Subject: Fibre receiver with collimator

Hello,

We supply modular laser welding heads to machine builders. We need the input module: a fibre receiver with collimator, about 500 a year. It is a premium product, so reliability comes before price, but price still counts.

The laser gives up to 4 kW at 1030 to 1090 nm, at a numerical aperture of 0.20. Up to 1 % can stray as far out as 0.30 and must do no harm. We need a 50 mm collimating focal length, set once and lasting. Replugging may move the beam by 0.5 mrad at most.

The cable plug has a 37 mm head, a 36 mm collar and a 20 h3 nose, 47.7 mm long. From the collar's face, the fibre ends at 34.4 mm and contact rings lie at 39.2 and 45.2 mm. The locking groove has an 18 mm root; its 25 degree flank starts at 8.3 ± 0.25 mm. The cable can pull with 150 N and push sideways with 50 N. Release must be by hand, yet no single knock or push may cause it.

The rings carry a 12 V safety loop. It must open when the plug is out, and fall below 3 mA if the housing reaches 75 °C.

Our next module is cooled. It has an external M58 x 1 thread with a 56 h6 spigot ahead of it, together 12 mm long, and a 50 mm bore. Clean dry air comes at 0.2 bar through a 6 mm hose along the head, from either end.

With the socket closed for storage, keep the length under 115 mm and the mass under 0.8 kg. Nothing but the hose may stand more than 65 mm from the beam axis. Welding cells are full of dust and fume. Optics that get dirty must be replaceable at a bench without resetting the collimation.

We expect you have CNC machining, sheet metal and assembly in house, and suppliers for castings, mouldings, heat treatment, plating, optics and electronics.

Regards,
Head of Purchasing

---

**What the cable and the beam ask for**

The plug sets most of the loads. Its 25 degree flank turns a 150 N pull into 150/tan 25° = 322 N outward on whatever holds it. A 50 N side load at the collar's seat acts 37 mm ahead of the socket's first support. One per cent of 4 kW is 40 W of stray light, which needs a metal path to the cooled module. A fibre shift of x moves the beam by x/50, so 0.5 mrad allows 0.025 mm.

**Fitting the optics into 115 mm**

From the plug's seat to the lens's crest takes 34.4 + 46.6 + 5.9 = 86.9 mm. If the output joint followed the lens cell, the closed module would come to about 114 mm, with only 1 mm to spare. The customer's spigot is hollow, so the lens cell stands inside it, and the closed length is 101.5 mm.

A one-piece housing would save a joint, but the cover glass could then only be reached past the lens. A side drawer would be quicker to open, but needs a large sliding seal close to the beam. I split the housing into a barrel and a neck flange. The glass comes out on the fibre side and the lens stays put.

Both housing pieces are aluminium 6061, about 0.26 kg together. In steel they would add some 0.5 kg and break the mass limit.

**A lock that draws the plug in**

Clamping screws in the groove would be simple, but they need a tool and push the plug sideways. I use six 4 mm balls in the socket, driven inward by a sliding sleeve with a 5 degree wedge. The balls bear on the groove's flank and draw the collar onto its seat.

The pull drives a frictionless wedge back with 322 × tan 5° = 28 N. The lock spring has a rate of about 1.23 N/mm and a free length of 38 mm. With a nominal plug it is 13.5 mm long and gives 30 N. The wedge allows the flank to lie 0.28 mm off either way, which covers the plug's tolerance.

Each ball carries about 54 N at a point contact, roughly 3 GPa for a 2 mm radius on flat steel. Socket and sleeve are therefore stainless 420, hardened where the balls and plug bear.

A plain quick-coupling sleeve would open at one push. Here a pin in a bayonet slot stops the sleeve after 3 mm. It must then turn 20 degrees before it can go on to 5 mm and free the balls.

The socket's bore is ground to 20 H5. With an h3 plug the play is at most 0.013 mm, or 0.26 mrad. A 20.2 mm entry, 5 mm long, straightens the plug first.

**Keeping dirt off the coupling**

A rubber boot grips the neck and the plug's collar, and its side wall stands 8.6 mm off the sleeve. It must come off before the lock can be touched. For storage, a white acetal dust plug locks in as the cable does.

**Catching 40 watts**

Two blackened copper stops stand ahead of the glass. The rear stop's 12 mm hole is the aperture. At its edge, 29.0 mm from the fibre, the 0.20 cone has a radius of 5.92 mm and passes with 0.08 mm to spare. Play between the pieces can take 0.07 mm of that, so their tolerances must be added up before the hole's size is final. Its conical front throws clipped light sideways into the front stop's trap. Three M3 screws press it on about 800 mm² of the barrel. I estimate a 5 K step across that joint, still to be tested.

**A lens that is set once**

A spherical lens at f/2.5 would blur the beam by about 0.067/2.5³ = 4 mrad, so I buy a fused silica asphere. A threaded focus would need a lock ring and could creep. Instead, a stainless shim of 0.2 to 1.8 mm sits under the lens cell.

The retainer tightens on a shoulder, 0.12 mm short of the lens spacer. Only a wave spring, 0.75 mm × 20 N/mm = 15 N, presses the glass. Spacers come in 0.04 mm grades to keep that gap.

**Safety loop and air**

Two gilded pins touch the plug's rings with about 1.1 N each. Springs, caps and two short leads connect them to a ring board on the socket's collar, with a coding resistor and a PTC thermistor. No cable leaves the housing, because the loop comes through the plug.

A straight air fitting would send the hose outward. A bought G1/8 swivel elbow lays it along the head in either direction. Air enters around the front stop, crosses the glass through slots in the rear stop, and leaves through the socket when the plug is out.

**Making five hundred a year**

This volume doesn't repay casting tools for bodies whose bores need machining anyway. Most metal pieces, the dust plug and the contact holders are turned from bar, with milling or drilling where needed. The lens cell's bore and the output pilot are cut in one chucking, so they share an axis. Socket and sleeve are ground after hardening. The boot is compression moulded, and its inner bead must be low enough to strip off the core. The lock and contact springs are coiled and the shim is laser cut. Optics, balls, seals, screws, wave spring, catch pin, retaining ring, elbow and connectors are bought.

**Assembly and changing the glass**

The elbow goes into the barrel first, then glass seal, glass, rear stop, front stop and three screws. The lens cell is built separately and screwed in from the output side on its shim. The socket gets its board, contacts, spring, balls and sleeve, then screws into the neck. Four M4 screws join the halves. The shim is chosen against a reference fibre.

To change the glass, remove the boot, four flange screws and three stop screws.

**Check against the brief**

- **Length:** met, 101.5 mm.
- **Reach from the axis:** met, 53 mm with the elbow along the head and 57 mm with it turned sideways.
- **Mass:** met by calculation. The pieces' volumes give about 0.63 kg; to be weighed.
- **Replugging:** to be tested. The play gives 0.26 mrad, but nothing keys the plug's angle, so the fibre's own eccentricity can add to that.
- **150 N pull:** to be tested. With the flank at its worst limit the spring gives 28.4 N, which holds 151 N without friction. The air behind the plug adds up to 0.02 × 314 = 6 N, so the spring must be changed to give 29.4 N there. Friction on the wedge is the real reserve.
- **50 N side load:** met for strength, 50 × 35.5 = 1,775 N mm gives under 2 N/mm² in the socket's tube ahead of its collar. The fibre's shift under this load, alone and with the pull, is to be tested.
- **Hand release, no single push:** missed. The push, turn and push protect the plug only if the sleeve is turned back into its catch after plugging. Left turned, it opens at one push once the boot is off. Before release, the lock must be changed so that the sleeve returns to its catch by itself. A lock spring hooked into socket and sleeve could twist it back, in a slot without the tongue that now keeps it turned. How strong that twist must be to beat the balls' grip on the wedge has to be worked out, and tried with a plug in. The model doesn't have this change yet and still shows the sleeve that has to be turned back by hand.
- **4 kW and stray light:** to be tested at full power.
- **50 mm focal length:** met by the bought lens; its lasting setting is to be tested.
- **Safety loop:** it opens with the plug out, so met. Below 3 mA needs over 12 V/3 mA = 4 kΩ; the resistor and thermistor aren't in the model yet and must be chosen for it. About 2 mA is expected at 75 °C, to be tested.
- **Output joint, hose and plug:** met, with matching thread, pilot, elbow and socket. The 12 mm joint has 13 mm of depth, but its thread may take only 7.5 mm of that, which the buyer must confirm.
- **Air at 0.2 bar:** flow to be tested.
- **Dust and fume:** boot and seals to be tested.
- **Glass change:** met, the lens isn't touched. The flange's nominal pilot play of 0.02 mm can still move the beam's direction by 0.4 mrad, and the bore's tolerance adds to that.
- **Price:** not costed.

Two hazards stay open: the loop senses the plug, not the sleeve, and there is only one thermistor. The buyer must say whether the laser's safety rules allow this, or a sleeve switch and a second thermistor are needed. I accept some other weak spots. With a plug in, the air only seeps out. The 9 mm washers overhang the flange's rim by 0.5 mm, because the neck leaves no room further in. EPDM swells in oil, so the boot must be kept away from it.

design.py (build123d, millimetres) builds the pieces and their assembly, and ends with product, the parts list, where each made piece names the folder of its shop programs. Its other words: bodies: what moves as one, the first standing still; joins: how the copies of a body hold; joints: a tree, each at 0 in the pose drawn; after: joints that move first; holds_by: the pair that keeps a setting, or hand, or load; flexible: thin and springy; stops: copies that meet at the end of a range; followers: pushed along until they touch; springs: their two ends; cables: drawn only; order: each copy with the way it comes from, and how far; show: about six seconds of the product at work; stands: false if it is held, hung or bolted down; mounted: what a wall, door or bench holds; comes_out: pulls right out; pushed: stays until it is moved on; part_of: the larger machine; yearly: how many are made in a year; spec: the ratings, loads, sizes and flows of such a product; turn: leaves its place by turning; tolerances: datums, sizes and fits that matter, by piece. Part 1 of 2:

FILE: design.py
"""Fibre receiver with collimator: the input module of a laser welding head."""

from math import cos, radians, sin, sqrt, tan

from build123d import *


# Round pieces are built along their own z, which is the optical axis and points the way the light goes.
# A name that ends in _AT is a station on that axis, measured from the flange's screw face.
ROLL = 64
EDGE = 0.3  # broken edges
LEAD = 0.5  # lead-in chamfers
CORD = 1.5  # all O-rings
GLAND_DEPTH, GLAND_W = 1.15, 2.1  # squeezes the cord by 23 %
FINE_PITCH, FINE_RELIEF_W = 0.75, 1.3  # the retainer's thread and its relief
RELIEF_OVER = 0.4  # an inside relief is so much wider than its thread
PILOT_PLAY = 0.02  # every pilot between fibre and lens, in a bore of H6

# Barrel
BARREL_D, BARREL_L = 66, 40
GRIP_GROOVES, GRIP_PITCH, GRIP_W, GRIP_FIRST_W, GRIP_ROOT_W, GRIP_ANGLE = 4, 1.6, 1.35, 1.0, 0.4, 60
GRIP_LAST = 38.9  # middle of the last groove
SEAM_EDGE = 0.15
PORT_Z, FLAT_L, FLAT_R = 12.5, 16.4, 32
PORT_D, PORT_PITCH, PORT_DRILL = 9.728, 0.907, 8.8  # G1/8, ISO 228
PORT_SINK_D = 9.9  # to ISO 16030; the port is tapped right through the wall
SPIGOT_D, STOP_SEAT_Z = 44, 18  # one bore centres the flange's spigot and both stops
GLASS_D, GLASS_T, GLASS_PLAY, GLASS_FLOAT = 25, 2, 0.2, 0.15  # its O-ring holds the cover glass against the rear stop, off the lip
WEB_BORE_D = 19  # a lip of metal stands between the beam and that O-ring
CELL_BORE_D, CELL_FLOOR_Z, CELL_SEAT_Z = 30, 22.3, 27
OUTPUT_D, OUTPUT_PITCH, OUTPUT_L, OUTPUT_RELIEF_W = 58, 1, 6, 1.5  # M58 x 1 takes the head's next module
OUTPUT_PILOT_D, OUTPUT_SEAL_Z = 56, 29.2  # H7: centres that module's 56 h6 spigot, and seals on it
GLASS_SEAT_D = GLASS_D + GLASS_PLAY
GLASS_SEAL_D, GLASS_LIP_Z, GLASS_GLAND_Z = GLASS_SEAT_D - 2 * GLAND_W, STOP_SEAT_Z + GLASS_T + GLASS_FLOAT, STOP_SEAT_Z + GLASS_T + GLAND_DEPTH
PORT_THREAD_L = FLAT_R - SPIGOT_D / 2

# Neck flange
FLANGE_T, NECK_D = 6, 48.5
BOLT_CIRCLE, BOLTS, BOLT_START, BOLT_HOLE_D = 58, 4, 45, 4.5
BOLT_D, BOLT_L, BOLT_DRILL, BOLT_THREAD_L, BOLT_DRILL_L = 4, 16, 3.3, 10, 12.5
WASHER_D, WASHER_BORE_D, WASHER_T = 9, 4.3, 0.8  # ISO 7089
SPRING_WASHER_D, SPRING_WASHER_BORE_D, SPRING_WASHER_T, SPRING_WASHER_GAP = 7.6, 4.1, 0.9, 0.4  # DIN 127
CAP_SCREWS = {2: (3.8, 1.5), 3: (5.5, 2.5), 4: (7, 3)}  # ISO 4762: head and key of each thread
NECK_L, NECK_BORE_D, NECK_FLOOR_AT = 21, 42.5, 4
BOOT_GROOVE_D, BOOT_GROOVE_AT, BOOT_GROOVE_W = 47.3, -19, 3
SPIGOT_L, HUB_D, HUB_END_AT = 5.5, 26, 14
PILOT_D, PILOT_END_AT, TAIL_THREAD_D, TAIL_PITCH = 21, 9.2, 20, 1  # M20 x 1

# Socket: z = 0 is the face that the plug's collar seats on. Its collar and its tail both bear in the neck.
SEAT_AT = -46
PLUG_BORE_D, MOUTH_LEAD = 20, 0.8  # hardened and ground to H5 for the fibre plug's 20 h3 nose: 0.013 of play at most
ENTRY_D, ENTRY_L, ENTRY_TAPER_L = 20.2, 5, 1  # rights a tilted plug before it meets the ground bore
SOCKET_D = 26
CLIP_Z, CLIP_T, CLIP_GROOVE_D, CLIP_GROOVE_W, CLIP_D, CLIP_GAP = 1.5, 1.2, 24.9, 1.3, 30, 3  # groove to DIN 471 for 26
BALLS, BALL_D, BALL_Z, BALL_R = 6, 4, 8.5, 11.15  # BALL_R: their centres with the sleeve on its ring
BALL_DRILL, BALL_HOLE_D, BALL_LIP_R = 3.7, 4.05, 10.1  # drilled through, and reamed down to a lip that keeps the ball out of the bore
GUIDE_D, GUIDE_Z, GUIDE_L, SLIDE_PLAY = 32, 25.8, 5, 0.06
COLLAR_Z, COLLAR_T = 35.5, 3
NOTCHES, NOTCH_START, NOTCH_D, NOTCH_R = 4, 45, 8, 21.5  # for a pin socket
CASING_D, TAIL_BORE_D, PILOT_L = 28, 16, 3  # the tail lets light pass up to a numerical aperture of 0.30
CHAMBER_D, CHAMBER_Z, CHAMBER_RAMP, CHAMBER_END = 23, 35, 1.5, 48  # room for the plug's contact rings and the holders' barbs
CONTACT_Z, CONTACT_PITCH, CONTACT_FLAT_R, CONTACT_SLOT_W = 39.2, 6, 13.5, 6.6
COLLAR_D = NECK_BORE_D - PILOT_PLAY
BALL_DROP = BALL_R - BALL_LIP_R - sqrt(BALL_D**2 - BALL_DRILL**2) / 2  # a ball sinks so far onto its lip, and the sleeve slides on over it
SHOULDER_Z, SOCKET_L = NECK_FLOOR_AT - SEAT_AT, HUB_END_AT - SEAT_AT

# Lock sleeve, under the boot and clear of it. Its spring shuts it; a pin in its bayonet slot keeps it shut.
# To open it: push it back to the pin, turn it clockwise, and push it on to the collar.
SLEEVE_AT, SLEEVE_D = -44.5, 35
LOCK_TRAVEL = 5  # open, the balls clear the plug by 0.14
WEDGE_ANGLE, WEDGE_AHEAD, BALL_RELIEF_D = 5, 3, 28.4
WEDGE_SEATED = 1.5  # a fibre plug stops the sleeve so far short of its ring: its flank may lie 0.28 off either way
RAMP_ANGLE = 25  # sleeve and plug alike: the balls run free even unlubricated, up to a friction of 0.63
CATCH_TRAVEL, CATCH_TURN, CATCH_SLOT_W = 3, 20, 2.5  # the pin stops a straight push while the balls are still on the wedge
CATCH_Z, CATCH_PIN_D, CATCH_PIN_L, CATCH_PIN_WALL, CATCH_PIN_GRIP = 27.8, 2, 5, 0.4, 0.06  # spring pin, ISO 8752: pressed flush with the sleeve, and driven on into the bore to free it
SLEEVE_SPRING_Z, SLEEVE_CORNER_R, KNURL_Z, KNURL_L = 9.3, 0.6, 1.5, 15
# A pull of 150 N on the cable would drive a frictionless wedge back with 28 N; the spring gives 30 N there, and 34 N open.
LOCK_SPRING_D, LOCK_WIRE, LOCK_COILS, LOCK_FREE_L = 30.2, 1.6, 2, 38
LOCK_SPRING_L = SEAT_AT + GUIDE_Z - SLEEVE_AT - SLEEVE_SPRING_Z
SLEEVE_L, SLEEVE_STOP_Z = SEAT_AT + COLLAR_Z - LOCK_TRAVEL - SLEEVE_AT, SEAT_AT + CLIP_Z + CLIP_T - SLEEVE_AT
SLEEVE_LAND_D, BALL_LIFT = SOCKET_D + SLIDE_PLAY, (BALL_RELIEF_D - BALL_D) / 2 - BALL_R
CATCH_PIN_R = SLEEVE_D / 2 - CATCH_PIN_L

# Boot: a dust cover that grips the neck. Its tabs pull it off over the plug's head, or back along the light cable.
BOOT_AT, BOOT_L, BOOT_D, BOOT_RIM_D, BOOT_FLARE_L, BOOT_NOSE_R = -49.5, 39.5, 56.2, 57.8, 12, 4.5
RECESS_D, RECESS_FLOOR_D, RECESS_DEPTH = 41, 37, 1.2
TAB_SPAN, TAB_ROOT_W, TAB_TIP_W, TAB_T, TAB_R, TAB_LEAN, TAB_ANGLE, TAB_BLEND_R = 79, 20, 17, 2.8, 5, 9, 46, 0.8
NOSE_SEAM_D, SEAM_W, SEAM_H = 46.5, 0.4, 0.15  # mould seams: a ring on the nose, and a line along each tab
BOOT_WALL, BOOT_FACE_T, BOOT_BEAD_L, BOOT_STRETCH = 2, 3, 2, 0.8

# Dust plug: a blank with the outline of the fibre plug
PLUG_AT, PLUG_HEAD_D, PLUG_HEAD_L, PLUG_CHAMFER, PLUG_BACK_CHAMFER = -55.5, 37, 6.7, 2.3, 1.6
PLUG_COLLAR_D, PLUG_NOSE_D, PLUG_NOSE_L = 36, 19.9, 47.7
PLUG_GROOVE_D, PLUG_GROOVE_FLAT = 18, 1.6
PLUG_PLAY = 0.4  # its flank lies so much nearer the tip than a fibre plug's, and the balls don't dent it
PLUG_TIP_D, PLUG_HOLLOW_D, PLUG_HOLLOW_L = 17.9, 14.5, 50
PLUG_SEAT_Z = SEAT_AT - PLUG_AT
PLUG_L = PLUG_SEAT_Z + PLUG_NOSE_L

# Interlock contacts: z is the distance from the holder's inner end, outward
HOLDER_R, HOLDER_D, HOLDER_HEAD_D, HOLDER_FLOOR = 10.5, 4.5, 5.6, 1
HOLDER_GUIDE_D, HOLDER_BORE_D = 1.7, 2.5  # both close as the holder is pressed in, and the pin's tip and collar still run free
BARB_D, BARB_TIP_D, BARB_L = 4.8, 4.2, 0.6  # springs out behind the socket's wall
CAP_D, CAP_T, PRESS = 3.5, 1.5, 0.08  # the cap is knurled
POST_D, POST_L, CAP_BORE_L = 2.4, 2, 2  # the lead is soldered to the cap's post; the blind bore keeps solder from the pin
PIN_TIP_D, PIN_TIP_L, PIN_COLLAR_D, PIN_COLLAR_T, PIN_TAIL_D, PIN_TAIL_L = 1.5, 2.2, 2.3, 0.6, 1.2, 5.6
PIN_PLAY = 0.1  # of its tail in the cap
PIN_SPRING_D, PIN_WIRE, PIN_COILS, PIN_SPRING_L, PIN_FREE_L = 2.2, 0.25, 5, 4, 5.2  # 1.1 N on the plug
PIN_R = PLUG_NOSE_D / 2
PIN_SPRING_R = PIN_R + PIN_TIP_L + PIN_COLLAR_T
CAP_R = PIN_SPRING_R + PIN_SPRING_L
HOLDER_L, HOLDER_STEM_L = CAP_R + CAP_T - HOLDER_R, CONTACT_FLAT_R - HOLDER_R
PIN_TRAVEL = PIN_R + PIN_TIP_L - HOLDER_R - HOLDER_FLOOR

# Interlock board
BOARD_D, BOARD_BORE_D, BOARD_T, BOARD_SCREW_R, BOARD_SCREW_D, BOARD_SCREW_L, BOARD_HOLE_D = 40, 28.4, 1.6, 17.1, 2, 4, 2.2
BOARD_SCREW_ANGLES, BOARD_GAP = (22, 180, -22), CONTACT_SLOT_W  # the gap clears the pin holders
HEADER_R, HEADER_ANGLE, HEADER_SIZE, LEAD_PITCH = 17, -45, (4, 2.9, 4.25), 1  # JST SH, two ways
LEAD_PLUG_SIZE, LEAD_PLUG_Z, LEAD_PLUG_GRIP, WIRE_D = (3, 1.9, 5), 1.3, 0.04, 0.7
BOARD_AT = SEAT_AT + COLLAR_Z + COLLAR_T

# Aperture stops, blackened to absorb. The front stop lets pass all that the socket does. The rear stop's edge clears a
# numerical aperture of 0.20; its cone takes the rest, about 40 W of a 4 kW beam, and throws what it reflects into the
# trap between the two. Three screws press its bare back on the barrel, which leads the heat into the head's cooled body.
STOP_PLAY, STOP_LAND = 0.08, 0.4
FRONT_STOP_L, CROWN_D, BRIM_T, LID_T, FRONT_HOLE_D, TRAP_D = 8, 29.4, 1.2, 1.2, 17.5, 27
SHROUD_L, SHROUD_PLAY = 2, 0.2  # fits over the flange's hub, so that the purge has to go by the cover glass
REAR_STOP_T, CONE_L, CONE_BASE_D, CONE_TIP_D, REAR_HOLE_D = 3.5, 3.5, 20, 12.6, 12
STOP_SCREWS, STOP_SCREW_R, STOP_SCREW_START, STOP_SCREW_L = 3, 18.3, 60, 10
GAS_HOLE_D, GAS_SLOT_DEPTH = 3, 2  # between the screws; slots in the rear stop's back blow across the glass
REAR_STOP_AT = FLANGE_T + STOP_SEAT_Z - REAR_STOP_T
FRONT_STOP_AT = REAR_STOP_AT - FRONT_STOP_L

# Lens cell: z = 0 is its end toward the fibre
SHIM_T, SHIM_BORE_D = 1, 35  # picked from 0.2 to 1.8 against a reference fibre
CELL_PILOT_L, CELL_FLANGE_D, CELL_FLANGE_T, CELL_D, CELL_L, CELL_BORE_CLEAR = 4.5, 48, 2.5, 34, 15.5, 22
CELL_SCREWS, CELL_SCREW_R, CELL_SCREW_L, JACK_START = 3, 20.5, 8, 90  # two tapped holes jack the cell out
M3_D, M3_PITCH, M3_HOLE_D, M3_DRILL, M3_THREAD_L, M3_DRILL_L = 3, 0.5, 3.4, 2.5, 6.1, 7.1  # stop, cell and jacking screws
LENS_D, LENS_T, LENS_R, LENS_CONIC = 25, 5.9, 22.5, -0.576  # an asphere, f = 50 at 1070 nm
LENS_PLAY, LENS_Z, LENS_BORE_L = 0.04, 5.5, 2  # 9 behind the cover glass: the lens's ghost comes to its focus in the air between
LENS_SEAT_BAND = 0.015  # the seat may be so much under its size, and never over
SPACER_D, SPACER_TOUCH_R, SPACER_LIP_R, SPACER_T, SPACER_PLAY = 27.1, 11.5, 12.3, 1.6, 0.15
SPACER_RANGE, SPACER_STEP = 0.2, 0.04  # spacers are faced in grades either side of that thickness; each lens gets the one that leaves its retainer a gap of 0.10 to 0.15
RETAINER_D, RETAINER_BORE_D, RETAINER_THREAD_L = 30, 21.5, 4.6  # M30 x 0.75
RETAINER_NOSE_D, RETAINER_NOSE_L, SPANNER_HOLE_D, SPANNER_HOLE_L, SPANNER_R = 23.2, 1.2, 1.5, 2.5, 12.6
RETAINER_GAP = 0.12  # left when the retainer is tight on its shoulder: the wave spring alone presses the lens
WAVE_D, WAVE_BORE_D, WAVE_T, WAVES, WAVE_PRELOAD = 26.8, 23.6, 0.3, 3, 0.75  # 15 N
RETAINER_L = RETAINER_NOSE_L + RETAINER_THREAD_L
CELL_AT = FLANGE_T + CELL_SEAT_Z + SHIM_T - CELL_PILOT_L  # the shim sets the lens 46.6 from the fibre's end, which lies 34.4 behind the seat
SPACER_ROOT = sqrt(LENS_R**2 - (1 + LENS_CONIC) * SPACER_TOUCH_R**2)
SPACER_SLOPE, SPACER_SAG = SPACER_TOUCH_R / SPACER_ROOT, SPACER_TOUCH_R**2 / (LENS_R + SPACER_ROOT)
SPACER_Z = LENS_Z + LENS_T - SPACER_SAG - (SPACER_LIP_R - SPACER_TOUCH_R) * SPACER_SLOPE
RETAINER_SEAT_Z = SPACER_Z + SPACER_T + RETAINER_GAP + RETAINER_NOSE_L
LENS_THREAD_Z = RETAINER_SEAT_Z + FINE_RELIEF_W

# Push-in elbow: z stands on the barrel's flat, x runs along the tube
HEX_AF, HEX_D, HEX_BASE_T, HEX_TOP, HEX_ANGLE = 14, 15.4, 0.7, 3.8, -8
STEM_D, STEM_Z, STEM_TOP, STEM_R, DOME_D, ARM_D, ARM_Z, ARM_L = 13.2, 4, 12.2, 1.2, 11.4, 12.8, 14.2, 9
MOUTH_D, MOUTH_END, RIB_W, RIB_R, RIB_CORNER = 12.1, 20.8, 3.4, 6.8, 3
COLLET_D, COLLET_X, COLLET_T, TUBE_D = 11.4, 21.4, 1.2, 6
STUD_L, SWIVEL_D, SWIVEL_TOP, ELBOW_BORE_D, COLLET_SHANK_D, COLLET_SHANK_L = 5, 9, 10, 4.5, 8, 7
COLLET_JAW_D, COLLET_JAW_L, PORT_SEAL_D, PORT_GLAND_D = 9.2, 2, 9.5, 13.2

DRILL_POINT = 118
UPWARD, DOWNWARD = (Align.CENTER, Align.CENTER, Align.MIN), (Align.CENTER, Align.CENTER, Align.MAX)


def step(d, z0, z1, mode=Mode.ADD):
    """A turned diameter between two planes."""
    with Locations((0, 0, min(z0, z1))):
        Cylinder(d / 2, abs(z1 - z0), align=UPWARD, mode=mode)


def bore(d, z0, z1):
    step(d, z0, z1, Mode.SUBTRACT)


def half_section(*points):
    """A closed outline of (radius, z) to revolve."""
    with BuildSketch(Plane.XZ) as section:
        with BuildLine():
            Polyline(*points, close=True)
        make_face()
    return section.sketch


def ring_groove(d, outer_d, z, width):
    """The section of a groove between two diameters."""
    return half_section((d / 2, z), (outer_d / 2, z), (outer_d / 2, z + width), (d / 2, z + width))


def rims(builder, *places):
    """The circular edges at (diameter, z)."""
    circles = builder.edges().filter_by(GeomType.CIRCLE)
    return [e for e in circles for d, z in places if abs(e.radius - d / 2) < 1e-4 and (e.arc_center - Vector(0, 0, z)).length < 1e-4]


def point_length(d):
    return d / 2 / tan(radians(DRILL_POINT / 2))


def drilling(d, depth, thread_d=None, thread_l=0):
    """A drilled hole from z = 0 down, with the drill's point and its tapped length."""
    tapped = [(thread_d / 2, 0), (thread_d / 2, -thread_l), (d / 2, -thread_l)] if thread_d else [(d / 2, 0)]
    with BuildPart() as hole:
        revolve(half_section((0, 0), *tapped, (d / 2, -depth), (0, -depth - point_length(d))), Axis.Z)
    return hole.part


def radial(r, z, angle=0):
    """A place on the side of a round piece: its z points outward and its x along the optical axis."""
    return Rot(0, 0, angle) * Plane((r, 0, z), x_dir=(0, 0, 1), z_dir=(1, 0, 0)).location


def polar(r, count, start=0):
    return [(r * cos(radians(start + 360 * k / count)), r * sin(radians(start + 360 * k / count))) for k in range(count)]


FLIP = Rot(180, 0, 0)
BOLT_PLACES = polar(BOLT_CIRCLE / 2, BOLTS, BOLT_START)
CELL_SCREW_PLACES, JACK_PLACES = polar(CELL_SCREW_R, CELL_SCREWS), polar(CELL_SCREW_R, 2, JACK_START)
STOP_SCREW_PLACES, GAS_PLACES = polar(STOP_SCREW_R, STOP_SCREWS, STOP_SCREW_START), polar(STOP_SCREW_R, STOP_SCREWS)
SPANNER_PLACES = polar(SPANNER_R, 2)
BOARD_SCREW_PLACES = [polar(BOARD_SCREW_R, 1, a)[0] for a in BOARD_SCREW_ANGLES]
NOTCH_PLACES = polar(NOTCH_R, NOTCHES, NOTCH_START)
BALL_ANGLES = [360 * k / BALLS for k in range(BALLS)]
CONTACT_STATIONS = [CONTACT_Z, CONTACT_Z + CONTACT_PITCH]
GRIPS = [(GRIP_LAST - k * GRIP_PITCH, GRIP_W) for k in range(GRIP_GROOVES - 1)]
GRIPS.append((GRIPS[-1][0] - GRIP_PITCH + (GRIP_W - GRIP_FIRST_W) / 2, GRIP_FIRST_W))


def grip_root_d(width):
    return BARREL_D - (width - GRIP_ROOT_W) / tan(radians(GRIP_ANGLE / 2))


def make_barrel():
    seal_d, thread_z = SPIGOT_D + 2 * GLAND_W, BARREL_L - OUTPUT_L
    pilot_end, sink = thread_z - OUTPUT_RELIEF_W, (PORT_SINK_D - PORT_DRILL) / 2
    bolt_hole = drilling(BOLT_DRILL, BOLT_DRILL_L, BOLT_D, BOLT_THREAD_L)
    m3_hole = drilling(M3_DRILL, M3_DRILL_L, M3_D, M3_THREAD_L)
    with BuildPart() as barrel:
        step(BARREL_D, 0, BARREL_L)
        bore(WEB_BORE_D, 0, BARREL_L)
        # input side: O-ring seat, bore and seat of the stops, pocket and gland of the cover glass
        bore(seal_d, 0, GLAND_DEPTH)
        bore(SPIGOT_D, 0, STOP_SEAT_Z)
        bore(GLASS_SEAT_D, 0, GLASS_LIP_Z)
        revolve(ring_groove(GLASS_SEAL_D, GLASS_SEAT_D, GLASS_LIP_Z, GLASS_GLAND_Z - GLASS_LIP_Z), Axis.Z, mode=Mode.SUBTRACT)
        # output side: the lens cell's bore and seat, the head's pilot with its gland, the mounting thread
        bore(CELL_BORE_D, CELL_FLOOR_Z, BARREL_L)
        bore(OUTPUT_PILOT_D, CELL_SEAT_Z, BARREL_L)
        bore(OUTPUT_PILOT_D + 2 * GLAND_DEPTH, OUTPUT_SEAL_Z, OUTPUT_SEAL_Z + GLAND_W)
        bore(OUTPUT_D, thread_z, BARREL_L)
        bore(OUTPUT_D + RELIEF_OVER, pilot_end, thread_z)
        chamfer(rims(barrel, (BARREL_D, 0), (BARREL_D, BARREL_L)), SEAM_EDGE)
        chamfer(rims(barrel, (SPIGOT_D, GLAND_DEPTH), (GLASS_SEAT_D, STOP_SEAT_Z), (CELL_BORE_D, CELL_SEAT_Z), (OUTPUT_PILOT_D, pilot_end), (OUTPUT_D, BARREL_L)), EDGE)
        for z, w in GRIPS:
            root = grip_root_d(w) / 2
            revolve(half_section((BARREL_D / 2, z - w / 2), (root, z - GRIP_ROOT_W / 2), (root, z + GRIP_ROOT_W / 2), (BARREL_D / 2, z + w / 2)), Axis.Z, mode=Mode.SUBTRACT)
        with Locations(radial(FLAT_R, PORT_Z)):
            Box(FLAT_L, BARREL_D, BARREL_D, align=UPWARD, mode=Mode.SUBTRACT)
            Cylinder(PORT_D / 2, FLAT_R - GLASS_SEAT_D / 2, align=DOWNWARD, mode=Mode.SUBTRACT)
            Cone(PORT_DRILL / 2, PORT_SINK_D / 2, sink, align=DOWNWARD, mode=Mode.SUBTRACT)
        with Locations(*[Pos(x, y, 0) * FLIP for x, y in BOLT_PLACES]):
            add(bolt_hole, mode=Mode.SUBTRACT)
        with Locations(*[Pos(x, y, STOP_SEAT_Z) * FLIP for x, y in STOP_SCREW_PLACES], *[Pos(x, y, CELL_SEAT_Z) for x, y in CELL_SCREW_PLACES]):
            add(m3_hole, mode=Mode.SUBTRACT)
    return barrel.part


def make_neck_flange():
    spigot_d, spigot_end = SPIGOT_D - PILOT_PLAY, FLANGE_T + SPIGOT_L
    with BuildPart() as flange:
        step(BARREL_D, 0, FLANGE_T)
        step(NECK_D, -NECK_L, 0)
        step(spigot_d, FLANGE_T, spigot_end)
        step(HUB_D, spigot_end, HUB_END_AT)
        bore(NECK_BORE_D, -NECK_L, NECK_FLOOR_AT)
        bore(PILOT_D, NECK_FLOOR_AT, PILOT_END_AT)
        bore(TAIL_THREAD_D, PILOT_END_AT, HUB_END_AT)
        revolve(ring_groove(BOOT_GROOVE_D, NECK_D, BOOT_GROOVE_AT, BOOT_GROOVE_W), Axis.Z, mode=Mode.SUBTRACT)
        chamfer(rims(flange, (BARREL_D, FLANGE_T)), SEAM_EDGE)
        chamfer(rims(flange, (BARREL_D, 0), (HUB_D, HUB_END_AT), (NECK_BORE_D, -NECK_L)), EDGE)
        chamfer(rims(flange, (spigot_d, spigot_end), (PILOT_D, NECK_FLOOR_AT)), LEAD)
        chamfer(rims(flange, (NECK_D, -NECK_L)), 2 * LEAD)
        fillet(rims(flange, (NECK_D, 0)), EDGE)
        with Locations(*[(x, y, FLANGE_T) for x, y in BOLT_PLACES]):
            Hole(BOLT_HOLE_D / 2, FLANGE_T)
    return flange.part


def make_socket():
    guide_d, pilot_d, seal_z, collar_end = GUIDE_D - SLIDE_PLAY, PILOT_D - PILOT_PLAY, SHOULDER_Z + PILOT_L, COLLAR_Z + COLLAR_T
    with BuildPart() as socket:
        step(SOCKET_D, 0, COLLAR_Z)
        step(guide_d, GUIDE_Z, GUIDE_Z + GUIDE_L)
        step(COLLAR_D, COLLAR_Z, collar_end)
        step(CASING_D, collar_end, SHOULDER_Z)
        step(pilot_d, SHOULDER_Z, seal_z)
        step(PILOT_D - 2 * GLAND_DEPTH, seal_z, seal_z + GLAND_W)
        step(TAIL_THREAD_D, seal_z + GLAND_W, SOCKET_L)
        bore(TAIL_BORE_D, 0, SOCKET_L)
        bore(PLUG_BORE_D, 0, CHAMBER_END)
        revolve(half_section((0, 0), (ENTRY_D / 2, 0), (ENTRY_D / 2, ENTRY_L), (PLUG_BORE_D / 2, ENTRY_L + ENTRY_TAPER_L), (0, ENTRY_L + ENTRY_TAPER_L)), Axis.Z, mode=Mode.SUBTRACT)
        revolve(half_section((0, CHAMBER_Z), (PLUG_BORE_D / 2, CHAMBER_Z), (CHAMBER_D / 2, CHAMBER_Z + CHAMBER_RAMP), (CHAMBER_D / 2, CHAMBER_END), (0, CHAMBER_END)), Axis.Z, mode=Mode.SUBTRACT)
        revolve(ring_groove(CLIP_GROOVE_D, SOCKET_D, CLIP_Z, CLIP_GROOVE_W), Axis.Z, mode=Mode.SUBTRACT)
        chamfer(rims(socket, (ENTRY_D, 0), (TAIL_THREAD_D, SOCKET_L)), MOUTH_LEAD)
        chamfer(rims(socket, (SOCKET_D, 0), (guide_d, GUIDE_Z), (COLLAR_D, COLLAR_Z), (COLLAR_D, collar_end), (CASING_D, SHOULDER_Z), (TAIL_BORE_D, SOCKET_L)), EDGE)
        with Locations(*[radial(SOCKET_D / 2, BALL_Z, a) for a in BALL_ANGLES]):
            Hole(BALL_DRILL / 2, SOCKET_D / 2)
            Cylinder(BALL_HOLE_D / 2, SOCKET_D / 2 - BALL_LIP_R, align=DOWNWARD, mode=Mode.SUBTRACT)
        with Locations(radial(GUIDE_D / 2, CATCH_Z)):
            Hole(CATCH_PIN_D / 2, GUIDE_D / 2)
        # the pin holders stand on the floor of a slot that runs through the collar
        with BuildSketch(Plane(radial(CONTACT_FLAT_R, 0))):
            SlotCenterPoint(((COLLAR_Z + CONTACT_STATIONS[1]) / 2, 0), (COLLAR_Z, 0), CONTACT_SLOT_W)
        extrude(amount=COLLAR_D / 2, mode=Mode.SUBTRACT)
        with Locations(*[radial(CONTACT_FLAT_R, z) for z in CONTACT_STATIONS]):
            Hole(HOLDER_D / 2, CONTACT_FLAT_R)
            Cone(HOLDER_D / 2, HOLDER_D / 2 + EDGE, EDGE, align=DOWNWARD, mode=Mode.SUBTRACT)
        with Locations(*[(x, y, COLLAR_Z) for x, y in NOTCH_PLACES]):
            Cylinder(NOTCH_D / 2, COLLAR_T, align=UPWARD, mode=Mode.SUBTRACT)
        with Locations(*[(x, y, COLLAR_Z) for x, y in BOARD_SCREW_PLACES]):
            Cylinder(BOARD_SCREW_D / 2, COLLAR_T, align=UPWARD, mode=Mode.SUBTRACT)
    return socket.part


def sleeve_cam():
    """(radius, z) along the sleeve: the relief that frees the balls, the ramp that drives them in, and the wedge that holds them."""
    land_r, relief_r, slope = SLEEVE_LAND_D / 2, BALL_RELIEF_D / 2, tan(radians(WEDGE_ANGLE))
    ball_z, touch_r = SEAT_AT + BALL_Z - SLEEVE_AT, BALL_R + BALL_D / 2 / cos(radians(WEDGE_ANGLE))
    knee_r, knee_z = touch_r + WEDGE_AHEAD * slope, ball_z - WEDGE_AHEAD
    ramp_z = knee_z - (relief_r - knee_r) / tan(radians(RAMP_ANGLE))
    return [(relief_r, SLEEVE_STOP_Z), (relief_r, ramp_z), (knee_r, knee_z), (land_r, ball_z + (touch_r - land_r) / slope), (land_r, SLEEVE_SPRING_Z)]


def catch_slot():
    """(along, across) on the centre line of the bayonet slot: the shut leg, the cross leg and the open leg. The skirt's rim stays whole, and holds the tongue between them."""
    z, y = SEAT_AT + CATCH_Z - SLEEVE_AT, (SLEEVE_D + GUIDE_D) / 4 * sin(radians(CATCH_TURN / 2))
    return [(z, -y), (z - CATCH_TRAVEL, -y), (z - CATCH_TRAVEL, y), (z - LOCK_TRAVEL, y), (z, y)]


def make_lock_sleeve():
    slot = catch_slot()
    with BuildPart() as sleeve:
        step(SLEEVE_D, 0, SLEEVE_L)
        bore(GUIDE_D, 0, SLEEVE_STOP_Z)
        revolve(half_section((0, SLEEVE_STOP_Z), *sleeve_cam(), (0, SLEEVE_SPRING_Z)), Axis.Z, mode=Mode.SUBTRACT)
        bore(GUIDE_D, SLEEVE_SPRING_Z, SLEEVE_L)
        fillet(rims(sleeve, (GUIDE_D, SLEEVE_STOP_Z), (GUIDE_D, SLEEVE_SPRING_Z)), SLEEVE_CORNER_R)
        chamfer(rims(sleeve, (SLEEVE_D, 0), (GUIDE_D, SLEEVE_L)), LEAD)
        chamfer(rims(sleeve, (SLEEVE_D, SLEEVE_L), (GUIDE_D, 0), (SLEEVE_LAND_D, SLEEVE_SPRING_Z)), EDGE)
        with BuildSketch(Plane(radial(0, 0))):
            for (z0, y0), (z1, y1) in (slot[:2], slot[1:3], slot[3:]):
                SlotCenterPoint(((z0 + z1) / 2, (y0 + y1) / 2), (z1, y1), CATCH_SLOT_W)
        extrude(amount=SLEEVE_D, mode=Mode.SUBTRACT)
    return sleeve.part


def tube(d, bore_d, length):
    with BuildPart() as ring:
        step(d, 0, length)
        bore(bore_d, 0, length)
    return ring.part


def make_lock_spring():
    # a coil, drawn as a tube of its fitted length
    return tube(LOCK_SPRING_D, LOCK_SPRING_D - 2 * LOCK_WIRE, LOCK_SPRING_L)


def boot_tabs():
    """Two tabs on the rim, which lean toward the nose, each with a seam along its middle."""
    root, rim, tip, lean = NECK_D / 2, BOOT_RIM_D / 2, TAB_SPAN / 2, tan(radians(TAB_LEAN))
    drop, face = (TAB_SPAN - rim) * lean, BOOT_L - TAB_T
    blend = rim - LEAD, face + LEAD * lean
    with BuildSketch(Plane.XZ) as section:
        with BuildLine():
            front = FilletPolyline((TAB_SPAN, face - drop), blend, (blend[0], face - 2 * TAB_BLEND_R), radius=TAB_BLEND_R)
            Polyline(front @ 1, (root, face), (root, BOOT_L), (rim, BOOT_L), (TAB_SPAN, BOOT_L - drop), front @ 0)
        make_face()
    with BuildPart() as tabs:
        with BuildSketch(Plane.XY.offset(BOOT_L)) as outline:
            half = [(root, -TAB_ROOT_W / 2), (tip, -TAB_TIP_W / 2), (tip, TAB_TIP_W / 2), (root, TAB_ROOT_W / 2)]
            Polygon(*half, *[(-x, -y) for x, y in half], align=None)
            fillet([v for v in outline.vertices() if abs(v.X) > root + 1], TAB_R)
        extrude(amount=-BOOT_FLARE_L)
        revolve(section.sketch, Axis.Z, mode=Mode.INTERSECT)
        for side in (1, -1):
            ends = [(side * r, face - (r - rim) * lean) for r in (rim - 2 * LEAD, tip - EDGE)]
            extrude(half_section(*[(r, z - SEAM_H) for r, z in ends], *[(r, z + SEAM_H) for r, z in ends[::-1]]), SEAM_W / 2, both=True)
    return tabs.part


def boot_outside():
    """The boot as a solid: rounded nose with its seam, flared rim and tabs."""
    tabs = boot_tabs()
    with BuildPart() as body:
        with BuildSketch(Plane.XZ):
            with BuildLine():
                wall = FilletPolyline((0, 0), (BOOT_D / 2, 0), (BOOT_D / 2, BOOT_L - BOOT_FLARE_L), radius=BOOT_NOSE_R)
                TangentArc(wall @ 1, (BOOT_RIM_D / 2, BOOT_L), tangent=(0, 1))
                Polyline((BOOT_RIM_D / 2, BOOT_L), (0, BOOT_L), (0, 0))
            make_face()
        revolve(axis=Axis.Z)
        revolve(ring_groove(NOSE_SEAM_D - SEAM_W, NOSE_SEAM_D + SEAM_W, -SEAM_H, SEAM_H), Axis.Z)
        add(tabs)
    return body.part


def boot_inside():
    """The room in the boot. Its lip is stretched over the plug's collar, its band and bead over the neck."""
    lip, band, bead = ((d - BOOT_STRETCH) / 2 for d in (PLUG_COLLAR_D, NECK_D, BOOT_GROOVE_D))
    wall, bead_z = BOOT_D / 2 - BOOT_WALL, BOOT_GROOVE_AT - BOOT_AT
    with BuildPart() as room:
        revolve(half_section(
            (0, RECESS_DEPTH), (lip, RECESS_DEPTH), (lip, BOOT_FACE_T - LEAD), (lip + LEAD, BOOT_FACE_T),
            (wall - BOOT_WALL, BOOT_FACE_T), (wall, BOOT_FACE_T + BOOT_WALL), (wall, bead_z - 2 * BOOT_WALL),
            (band, bead_z), (bead, bead_z + band - bead), (bead, bead_z + BOOT_BEAD_L), (band, bead_z + BOOT_GROOVE_W),
            (band, BOOT_L - LEAD), (band + LEAD, BOOT_L), (0, BOOT_L)), Axis.Z)
    return room.part


def boot_recess():
    with BuildPart() as recess:
        Cone(RECESS_D / 2, RECESS_FLOOR_D / 2, RECESS_DEPTH, align=UPWARD)
    return recess.part


def make_boot():
    outside, recess, inside = boot_outside(), boot_recess(), boot_inside()
    with BuildPart() as boot:
        add(outside)
        add(recess, mode=Mode.SUBTRACT)
        add(inside, mode=Mode.SUBTRACT)
    return boot.part


def fibre_flank_z():
    """Foot of a fibre plug's flank behind its collar, with the sleeve seated and the balls against the mouth's side of their holes."""
    flank, wedge, shift = radians(RAMP_ANGLE), tan(radians(WEDGE_ANGLE)), (BALL_HOLE_D - BALL_D) / 2
    ball_r = BALL_R + (WEDGE_SEATED + shift) * wedge
    return BALL_Z - shift + (PLUG_GROOVE_D / 2 + BALL_D / 2 / cos(flank) - ball_r) / tan(flank)


def lock_groove():
    """Corners of the plug's groove, from the tip's side. The balls bear on that flank, and so draw the collar onto its seat."""
    nose_r, root_r, foot = PLUG_NOSE_D / 2, PLUG_GROOVE_D / 2, PLUG_SEAT_Z + fibre_flank_z() + PLUG_PLAY
    run = (nose_r - root_r) / tan(radians(RAMP_ANGLE))
    return [(nose_r, foot + run), (root_r, foot), (root_r, foot - PLUG_GROOVE_FLAT), (nose_r, foot - PLUG_GROOVE_FLAT - run)]


def plug_neck():
    """Corners of the V between the plug's collar and its head, from the collar's side."""
    root_r = PLUG_HEAD_D / 2 - PLUG_BACK_CHAMFER
    return [(PLUG_COLLAR_D / 2, PLUG_HEAD_L + PLUG_COLLAR_D / 2 - root_r), (root_r, PLUG_HEAD_L), (PLUG_HEAD_D / 2, PLUG_HEAD_L - PLUG_BACK_CHAMFER)]


def make_dust_plug():
    hollow, tip_l = drilling(PLUG_HOLLOW_D, PLUG_HOLLOW_L), (PLUG_NOSE_D - PLUG_TIP_D) / 2 / tan(radians(RAMP_ANGLE))
    with BuildPart() as plug:
        step(PLUG_HEAD_D, 0, PLUG_HEAD_L)
        chamfer(rims(plug, (PLUG_HEAD_D, 0)), PLUG_CHAMFER)
        chamfer(rims(plug, (PLUG_HEAD_D, PLUG_HEAD_L)), PLUG_BACK_CHAMFER)
        step(PLUG_COLLAR_D, PLUG_HEAD_L, PLUG_SEAT_Z)
        step(PLUG_NOSE_D, PLUG_SEAT_Z, PLUG_L - tip_l)
        with Locations((0, 0, PLUG_L)):
            Cone(PLUG_NOSE_D / 2, PLUG_TIP_D / 2, tip_l, align=DOWNWARD)
            add(hollow, mode=Mode.SUBTRACT)
        revolve(half_section(*lock_groove()), Axis.Z, mode=Mode.SUBTRACT)
        revolve(half_section(*plug_neck()), Axis.Z, mode=Mode.SUBTRACT)
        chamfer(rims(plug, (PLUG_COLLAR_D, PLUG_SEAT_Z)), EDGE)
    return plug.part


def make_pin_holder():
    with BuildPart() as holder:
        Cone(BARB_TIP_D / 2, BARB_D / 2, BARB_L, align=UPWARD)
        step(HOLDER_D + PRESS, BARB_L, HOLDER_STEM_L)
        step(HOLDER_HEAD_D, HOLDER_STEM_L, HOLDER_L)
        bore(HOLDER_GUIDE_D, 0, HOLDER_L)
        bore(HOLDER_BORE_D, HOLDER_FLOOR, HOLDER_L)
        bore(CAP_D, HOLDER_L - CAP_T, HOLDER_L)
    return holder.part


def make_holder_cap():
    guide = drilling(PIN_TAIL_D + PIN_PLAY, CAP_BORE_L)
    with BuildPart() as cap:
        step(CAP_D + PRESS, 0, CAP_T)
        step(POST_D, CAP_T, CAP_T + POST_L)
        chamfer(rims(cap, (CAP_D + PRESS, 0)), EDGE)
        with Locations(FLIP):
            add(guide, mode=Mode.SUBTRACT)
    return cap.part


def make_contact_pin():
    r, collar_end = PIN_TIP_D / 2, PIN_TIP_L + PIN_COLLAR_T
    with BuildPart() as pin:
        with BuildSketch(Plane.XZ):
            with BuildLine():
                RadiusArc((0, 0), (r, r), -r)
                Polyline((r, r), (r, PIN_TIP_L), (0, PIN_TIP_L), (0, 0))
            make_face()
        revolve(axis=Axis.Z)
        step(PIN_COLLAR_D, PIN_TIP_L, collar_end)
        step(PIN_TAIL_D, collar_end, collar_end + PIN_TAIL_L)
    return pin.part


def make_contact_spring():
    # a coil, drawn as a tube of its fitted length
    return tube(PIN_SPRING_D, PIN_SPRING_D - 2 * PIN_WIRE, PIN_SPRING_L)


def make_interlock_board():
    with BuildPart() as board:
        with BuildSketch():
            Circle(BOARD_D / 2)
            Circle(BOARD_BORE_D / 2, mode=Mode.SUBTRACT)
            Rectangle(BOARD_D, BOARD_GAP, align=(Align.MIN, Align.CENTER), mode=Mode.SUBTRACT)
            with Locations(*BOARD_SCREW_PLACES):
                Circle(BOARD_HOLE_D / 2, mode=Mode.SUBTRACT)
        extrude(amount=BOARD_T)
    return board.part


def make_front_stop():
    d, brim_z = SPIGOT_D - STOP_PLAY, FRONT_STOP_L - BRIM_T
    with BuildPart() as stop:
        step(CROWN_D, 0, brim_z)
        step(d, brim_z, FRONT_STOP_L)
        bore(FRONT_HOLE_D, 0, FRONT_STOP_L)
        bore(HUB_D + SHROUD_PLAY, 0, SHROUD_L)
        bore(TRAP_D, SHROUD_L + LID_T, FRONT_STOP_L)
        chamfer(rims(stop, (d, brim_z), (d, FRONT_STOP_L), (CROWN_D, 0), (HUB_D + SHROUD_PLAY, 0)), EDGE)
        with Locations(*[(x, y, FRONT_STOP_L) for x, y in STOP_SCREW_PLACES + GAS_PLACES]):
            Hole(M3_HOLE_D / 2, BRIM_T)
    return stop.part


def make_rear_stop():
    d = SPIGOT_D - STOP_PLAY
    with BuildPart() as stop:
        step(d, 0, REAR_STOP_T)
        with Locations((0, 0, -CONE_L)):
            Cone(CONE_TIP_D / 2, CONE_BASE_D / 2, CONE_L, align=UPWARD)
        revolve(half_section((0, -CONE_L), (REAR_HOLE_D / 2, -CONE_L), (REAR_HOLE_D / 2, STOP_LAND - CONE_L), (WEB_BORE_D / 2, REAR_STOP_T), (0, REAR_STOP_T)), Axis.Z, mode=Mode.SUBTRACT)
        chamfer(rims(stop, (d, 0)), EDGE)
        chamfer(rims(stop, (d, REAR_STOP_T)), LEAD)
        with Locations(*[(x, y, REAR_STOP_T) for x, y in STOP_SCREW_PLACES]):
            Hole(M3_HOLE_D / 2, REAR_STOP_T)
        with Locations(*[(x, y, REAR_STOP_T) for x, y in GAS_PLACES]):
            Hole(GAS_HOLE_D / 2, REAR_STOP_T)
        with BuildSketch(Plane.XY.offset(REAR_STOP_T)):
            with PolarLocations(STOP_SCREW_R, STOP_SCREWS):
                Rectangle(STOP_SCREW_R - REAR_HOLE_D / 2, GAS_HOLE_D, align=(Align.MAX, Align.CENTER))
        extrude(amount=-GAS_SLOT_DEPTH, mode=Mode.SUBTRACT)
    return stop.part


def make_lens_cell():
    pilot_d, flange_end, spacer_d = CELL_BORE_D - PILOT_PLAY, CELL_PILOT_L + CELL_FLANGE_T, SPACER_D + SPACER_PLAY
    with BuildPart() as cell:
        step(pilot_d, 0, CELL_PILOT_L)
        step(CELL_FLANGE_D, CELL_PILOT_L, flange_end)
        step(CELL_D, flange_end, CELL_L)
        bore(CELL_BORE_CLEAR, 0, CELL_L)
        # lens seat, room for spacer and spring, the retainer's shoulder and thread
        bore(LENS_D + LENS_PLAY, LENS_Z, CELL_L)
        bore(spacer_d, LENS_Z + LENS_BORE_L, CELL_L)
        bore(RETAINER_D + RELIEF_OVER, RETAINER_SEAT_Z, LENS_THREAD_Z)
        bore(RETAINER_D, LENS_THREAD_Z, CELL_L)
        chamfer(rims(cell, (pilot_d, 0)), LEAD)
        chamfer(rims(cell, (CELL_FLANGE_D, CELL_PILOT_L), (CELL_FLANGE_D, flange_end), (CELL_D, CELL_L), (RETAINER_D, CELL_L),
                     (spacer_d, RETAINER_SEAT_Z), (LENS_D + LENS_PLAY, LENS_Z + LENS_BORE_L)), EDGE)
        with Locations(*[(x, y, flange_end) for x, y in CELL_SCREW_PLACES]):
            Hole(M3_HOLE_D / 2, CELL_FLANGE_T)
        with Locations(*[(x, y, flange_end) for x, y in JACK_PLACES]):
            Hole(M3_D / 2, CELL_FLANGE_T)
    return cell.part


def make_focus_shim():
    with BuildPart() as shim:
        with BuildSketch():
            Circle(CELL_FLANGE_D / 2)
            Circle(SHIM_BORE_D / 2, mode=Mode.SUBTRACT)
            with Locations(*CELL_SCREW_PLACES):
                Circle(M3_HOLE_D / 2, mode=Mode.SUBTRACT)
        extrude(amount=SHIM_T)
    return shim.part


def make_lens_spacer():
    inner_r = RETAINER_BORE_D / 2
    with BuildPart() as spacer:
        # the cone is tangent to the lens
        revolve(half_section((SPACER_LIP_R, 0), (SPACER_D / 2, 0), (SPACER_D / 2, SPACER_T), (inner_r, SPACER_T), (inner_r, (SPACER_LIP_R - inner_r) * SPACER_SLOPE)), Axis.Z)
        chamfer(rims(spacer, (SPACER_D, 0)), EDGE)
    return spacer.part


def make_retainer():
    spanner_hole = drilling(SPANNER_HOLE_D, SPANNER_HOLE_L)
    with BuildPart() as retainer:
        step(RETAINER_NOSE_D, 0, RETAINER_NOSE_L)
        step(RETAINER_D, RETAINER_NOSE_L, RETAINER_L)
        bore(RETAINER_BORE_D, 0, RETAINER_L)
        chamfer(rims(retainer, (RETAINER_D, RETAINER_NOSE_L), (RETAINER_D, RETAINER_L)), LEAD)
        with Locations(*[(x, y, RETAINER_L) for x, y in SPANNER_PLACES]):
            add(spanner_hole, mode=Mode.SUBTRACT)
    return retainer.part


# Bought parts


def make_lens():
    """Flat toward the fibre; the other face is a piece of an ellipsoid."""
    long, short = LENS_R / (1 + LENS_CONIC), LENS_R / sqrt(1 + LENS_CONIC)
    with BuildPart() as lens:
        with BuildSketch(Plane.XZ):
            with Locations((0, LENS_T - long)):
                Ellipse(short, long)
            Rectangle(LENS_D / 2, 2 * LENS_T, align=(Align.MIN, Align.MIN), mode=Mode.INTERSECT)
        revolve(axis=Axis.Z)
    return lens.part


def make_cover_glass():
    with BuildPart() as glass:
        step(GLASS_D, 0, GLASS_T)
    return glass.part


def make_wave_spring():
    """Three waves; drawn higher than its gap by the preload."""
    swing = (RETAINER_NOSE_L + RETAINER_GAP + WAVE_PRELOAD - WAVE_T) / 2
    middle, sections = (RETAINER_NOSE_L + RETAINER_GAP) / 2, 8
    with BuildPart() as wave:
        for k in range(sections + 1):
            angle = 360 / WAVES * k / sections
            with BuildSketch(Plane.XZ.rotated((0, 0, angle))):
                with Locations(((WAVE_D + WAVE_BORE_D) / 4, middle + swing * cos(radians(WAVES * angle)))):
                    Rectangle((WAVE_D - WAVE_BORE_D) / 2, WAVE_T)
        loft()
    with BuildPart() as spring:
        with PolarLocations(0, WAVES):
            add(wave.part)
    return spring.part


def make_o_ring(bore_d):
    with BuildPart() as ring:
        Torus((bore_d + CORD) / 2, CORD / 2)
    return ring.part


def make_ball():
    with BuildPart() as ball:
        Sphere(BALL_D / 2)
    return ball.part

def make_cap_screw(d, length):
    head_d, key = CAP_SCREWS[d]
    with BuildPart() as screw:
        step(head_d, 0, d)
        step(d, -length, 0)
        chamfer(rims(screw, (d, -length)), d / 10)
        fillet(rims(screw, (head_d, d)), d / 8)
        with Locations((0, 0, d)):  # the socket's mouth is countersunk
            Cone(key / 2 - d / 20, key * 0.65, d / 8, align=DOWNWARD, mode=Mode.SUBTRACT)
        with BuildSketch(Plane.XY.offset(d)):
            RegularPolygon(key / 2, 6, major_radius=False)
        extrude(amount=-0.55 * d, mode=Mode.SUBTRACT)
    return screw.part


def make_spring_washer():
    """Drawn pressed flat."""
    with BuildPart() as washer:
        step(SPRING_WASHER_D, 0, SPRING_WASHER_T)
        bore(SPRING_WASHER_BORE_D, 0, SPRING_WASHER_T)
        fillet(rims(washer, (SPRING_WASHER_D, 0), (SPRING_WASHER_D, SPRING_WASHER_T)), SPRING_WASHER_T / 4)
        Box(SPRING_WASHER_D, SPRING_WASHER_GAP, SPRING_WASHER_T, align=(Align.MIN, Align.CENTER, Align.MIN), mode=Mode.SUBTRACT)
    return washer.part


def make_retaining_ring():
    with BuildPart() as ring:
        step(CLIP_D, 0, CLIP_T)
        bore(CLIP_GROOVE_D, 0, CLIP_T)
        Box(CLIP_GAP, CLIP_D, CLIP_T, align=(Align.CENTER, Align.MIN, Align.MIN), mode=Mode.SUBTRACT)
    return ring.part


def make_catch_pin():
    """Drawn as it sits in its hole, without its slit."""
    with BuildPart() as pin:
        step(CATCH_PIN_D + CATCH_PIN_GRIP, 0, CATCH_PIN_L)
        bore(CATCH_PIN_D - 2 * CATCH_PIN_WALL, 0, CATCH_PIN_L)
        chamfer(rims(pin, (CATCH_PIN_D + CATCH_PIN_GRIP, 0)), EDGE)
    return pin.part


def make_board_header():
    with BuildPart() as header:
        Box(*HEADER_SIZE, align=UPWARD)
        with Locations((0, 0, LEAD_PLUG_Z)):
            Box(*LEAD_PLUG_SIZE, align=UPWARD, mode=Mode.SUBTRACT)
    return header.part


def make_lead_plug():
    with BuildPart() as plug:
        Box(LEAD_PLUG_SIZE[0] + LEAD_PLUG_GRIP, *LEAD_PLUG_SIZE[1:], align=UPWARD)
        with Locations((0, 0, HEADER_SIZE[2] - LEAD_PLUG_Z)):
            Box(*HEADER_SIZE[:2], LEAD_PLUG_Z + LEAD_PLUG_SIZE[2] - HEADER_SIZE[2], align=UPWARD)
    return plug.part


def make_elbow_stud():
    with BuildPart() as stud:
        with BuildSketch(Plane.XY.offset(HEX_BASE_T)):
            RegularPolygon(HEX_AF / 2, 6, major_radius=False, rotation=HEX_ANGLE)
        extrude(amount=HEX_TOP - HEX_BASE_T)
        revolve(half_section((0, HEX_BASE_T), (HEX_AF / 2 - EDGE, HEX_BASE_T), (HEX_D / 2, HEX_BASE_T + LEAD), (HEX_D / 2, HEX_TOP - LEAD), (HEX_AF / 2 - EDGE, HEX_TOP), (0, HEX_TOP)), Axis.Z, mode=Mode.INTERSECT)
        step(HEX_AF - EDGE, 0, HEX_BASE_T)
        revolve(ring_groove(PORT_SEAL_D, PORT_GLAND_D, 0, GLAND_DEPTH), Axis.Z, mode=Mode.SUBTRACT)
        step(PORT_D, -STUD_L, 0)
        step(SWIVEL_D, HEX_TOP, SWIVEL_TOP)
        bore(ELBOW_BORE_D, -STUD_L, SWIVEL_TOP)
        chamfer(rims(stud, (PORT_D, -STUD_L)), LEAD)
    return stud.part


def elbow_rib():
    """The forging's rib along the elbow's back."""
    back, top = -STEM_D / 2 + LEAD, ARM_Z + RIB_R
    with BuildPart() as rib:
        with BuildSketch(Plane.XZ) as side:
            Polygon((back, SWIVEL_TOP), (ARM_L, SWIVEL_TOP), (ARM_L, top), (back, top), align=None)
            fillet(side.vertices().sort_by_distance((back, top, 0))[0], RIB_CORNER)
        extrude(amount=RIB_W / 2, both=True)
        fillet([e for e in rib.edges() if e.center().Z > SWIVEL_TOP and abs(e.center().Y) > RIB_W / 4], LEAD - 0.1)
    return rib.part


def make_elbow_body():
    along, rib = Plane.YZ.shift_origin((0, 0, ARM_Z)), elbow_rib()
    with BuildPart() as body:
        step(STEM_D, STEM_Z, STEM_TOP)
        fillet(rims(body, (STEM_D, STEM_TOP)), STEM_R)
        step(DOME_D - 0.1, STEM_Z, ARM_Z)
        with BuildSketch(Plane.XZ):  # the domed arm and its turned sleeve
            with BuildLine():
                RadiusArc((-DOME_D / 2, ARM_Z), (0, ARM_Z + DOME_D / 2), DOME_D / 2)
                Polyline((0, ARM_Z + DOME_D / 2), (ARM_L - LEAD, ARM_Z + ARM_D / 2), (ARM_L, ARM_Z + MOUTH_D / 2 - EDGE), (ARM_L + EDGE, ARM_Z + MOUTH_D / 2),
                         (MOUTH_END - EDGE, ARM_Z + MOUTH_D / 2), (MOUTH_END, ARM_Z + MOUTH_D / 2 - EDGE), (MOUTH_END, ARM_Z), (-DOME_D / 2, ARM_Z))
            make_face()
        revolve(axis=Axis((0, 0, ARM_Z), (1, 0, 0)))
        add(rib)
        bore(SWIVEL_D + 0.04, STEM_Z, SWIVEL_TOP)
        bore(ELBOW_BORE_D, STEM_Z, ARM_Z + ELBOW_BORE_D / 2 + LEAD)
        for d, start in ((ELBOW_BORE_D - LEAD, 0), (TUBE_D, ARM_L - 2), (COLLET_SHANK_D, COLLET_X - COLLET_SHANK_L)):
            with BuildSketch(along.offset(start)):
                Circle(d / 2)
            extrude(amount=MOUTH_END, mode=Mode.SUBTRACT)
        with BuildSketch(along.offset(COLLET_X - COLLET_SHANK_L)):  # holds the collet's jaws
            Circle(COLLET_JAW_D / 2)
        extrude(amount=COLLET_JAW_L, mode=Mode.SUBTRACT)
    return body.part


def make_elbow_collet():
    with BuildPart() as collet:
        step(COLLET_D, 0, COLLET_T)
        step(COLLET_SHANK_D, -COLLET_SHANK_L, 0)
        step(COLLET_JAW_D, -COLLET_SHANK_L, COLLET_JAW_L - COLLET_SHANK_L)
        bore(TUBE_D, -COLLET_SHANK_L, COLLET_T)
        fillet(rims(collet, (COLLET_D, COLLET_T), (TUBE_D, COLLET_T)), LEAD)
    return collet.part


# Places. AXIS lays the optical axis along +x; the socket ends up with its contacts on top.
AXIS = Pos(0, 0, BARREL_D / 2) * Plane((0, 0, 0), x_dir=(0, 0, 1), z_dir=(1, 0, 0)).location
MODULE = AXIS * Rot(0, 0, ROLL)
SOCKET = AXIS * Pos(0, 0, SEAT_AT)
CELL = MODULE * Pos(0, 0, CELL_AT)
ELBOW = MODULE * radial(FLAT_R, FLANGE_T + PORT_Z)
BOARD = AXIS * Pos(0, 0, BOARD_AT)
HEADER = BOARD * Rot(0, 0, HEADER_ANGLE) * Pos(HEADER_R, 0, BOARD_T) * Rot(0, 0, 90)


def at(z):
    return MODULE * Pos(0, 0, z)


if __name__ == "__main__":
    ball, holder, cap, pin, pin_spring = make_ball(), make_pin_holder(), make_holder_cap(), make_contact_pin(), make_contact_spring()
    bolt, washer, spring_washer = make_cap_screw(BOLT_D, BOLT_L), tube(WASHER_D, WASHER_BORE_D, WASHER_T), make_spring_washer()
    cell_screw, stop_screw, board_screw = make_cap_screw(M3_D, CELL_SCREW_L), make_cap_screw(M3_D, STOP_SCREW_L), make_cap_screw(BOARD_SCREW_D, BOARD_SCREW_L)
    assembly = Compound(children=[
        at(FLANGE_T) * make_barrel(),  # Barrel-1
        at(0) * make_neck_flange(),  # Neck flange-1
        at(FLANGE_T + GLAND_DEPTH / 2) * make_o_ring(SPIGOT_D),  # Flange seal-1
        *[MODULE * Pos(x, y, 0) * FLIP * washer for x, y in BOLT_PLACES],  # Washer
        *[MODULE * Pos(x, y, -WASHER_T) * FLIP * spring_washer for x, y in BOLT_PLACES],  # Spring washer
        *[MODULE * Pos(x, y, -WASHER_T - SPRING_WASHER_T) * FLIP * bolt for x, y in BOLT_PLACES],  # Flange screw
        SOCKET * make_socket(),  # Socket-1
        SOCKET * Pos(0, 0, SHOULDER_Z + PILOT_L + GLAND_W / 2) * make_o_ring(PILOT_D - 2 * CORD),  # Socket seal-1
        *[SOCKET * radial(BALL_R, BALL_Z, a) * ball for a in BALL_ANGLES],  # Lock ball
        AXIS * Pos(0, 0, SLEEVE_AT) * Rot(0, 0, -CATCH_TURN / 2) * make_lock_sleeve(),  # Lock sleeve-1
        SOCKET * radial(CATCH_PIN_R, CATCH_Z) * make_catch_pin(),  # Catch pin-1
        at(SLEEVE_AT + SLEEVE_SPRING_Z) * make_lock_spring(),  # Lock spring-1
        SOCKET * Pos(0, 0, CLIP_Z) * make_retaining_ring(),  # Retaining ring-1
        *[SOCKET * radial(HOLDER_R, z) * holder for z in CONTACT_STATIONS],  # Pin holder
        *[SOCKET * radial(PIN_R, z) * pin for z in CONTACT_STATIONS],  # Contact pin
        *[SOCKET * radial(PIN_SPRING_R, z) * pin_spring for z in CONTACT_STATIONS],  # Contact spring
        *[SOCKET * radial(CAP_R, z) * cap for z in CONTACT_STATIONS],  # Holder cap
        BOARD * make_interlock_board(),  # Interlock board-1
        *[BOARD * Pos(x, y, BOARD_T) * board_screw for x, y in BOARD_SCREW_PLACES],  # Board screw
        HEADER * make_board_header(),  # Board header-1
        HEADER * Pos(0, 0, LEAD_PLUG_Z) * make_lead_plug(),  # Lead plug-1
        at(BOOT_AT) * Rot(0, 0, TAB_ANGLE) * make_boot(),  # Boot-1
        at(PLUG_AT) * make_dust_plug(),  # Dust plug-1
        at(FRONT_STOP_AT) * make_front_stop(),  # Front stop-1
        at(REAR_STOP_AT) * make_rear_stop(),  # Rear stop-1
        *[MODULE * Pos(x, y, REAR_STOP_AT - BRIM_T) * FLIP * stop_screw for x, y in STOP_SCREW_PLACES],  # Stop screw
        at(FLANGE_T + STOP_SEAT_Z) * make_cover_glass(),  # Cover glass-1
        at(FLANGE_T + GLASS_GLAND_Z - GLAND_DEPTH / 2) * make_o_ring(GLASS_SEAL_D),  # Glass seal-1
        at(FLANGE_T + OUTPUT_SEAL_Z + GLAND_W / 2) * make_o_ring(OUTPUT_PILOT_D),  # Output seal-1
        at(FLANGE_T + CELL_SEAT_Z) * make_focus_shim(),  # Focus shim-1
        CELL * make_lens_cell(),  # Lens cell-1
        *[CELL * Pos(x, y, CELL_PILOT_L + CELL_FLANGE_T) * cell_screw for x, y in CELL_SCREW_PLACES],  # Cell screw
        CELL * Pos(0, 0, LENS_Z) * make_lens(),  # Lens-1
        CELL * Pos(0, 0, SPACER_Z) * make_lens_spacer(),  # Lens spacer-1
        CELL * Pos(0, 0, SPACER_Z + SPACER_T) * make_wave_spring(),  # Wave spring-1
        CELL * Pos(0, 0, RETAINER_SEAT_Z - RETAINER_NOSE_L) * make_retainer(),  # Retainer-1
        ELBOW * make_elbow_stud(),  # Elbow stud-1
        ELBOW * Pos(0, 0, GLAND_DEPTH / 2) * make_o_ring(PORT_SEAL_D),  # Port seal-1
        ELBOW * make_elbow_body(),  # Elbow body-1
        ELBOW * Pos(COLLET_X, 0, ARM_Z) * Rot(0, 90, 0) * make_elbow_collet(),  # Elbow collet-1
    ])


def point(place, x=0, y=0, z=0):
    return [round(v, 3) for v in (place * Pos(x, y, z)).position]


def way(place, x=0, y=0, z=1):
    return [round(v, 5) for v in (place * Pos(x, y, z)).position - place.position]


def copies(name, count):
    return [f"{name}-{k + 1}" for k in range(count)]
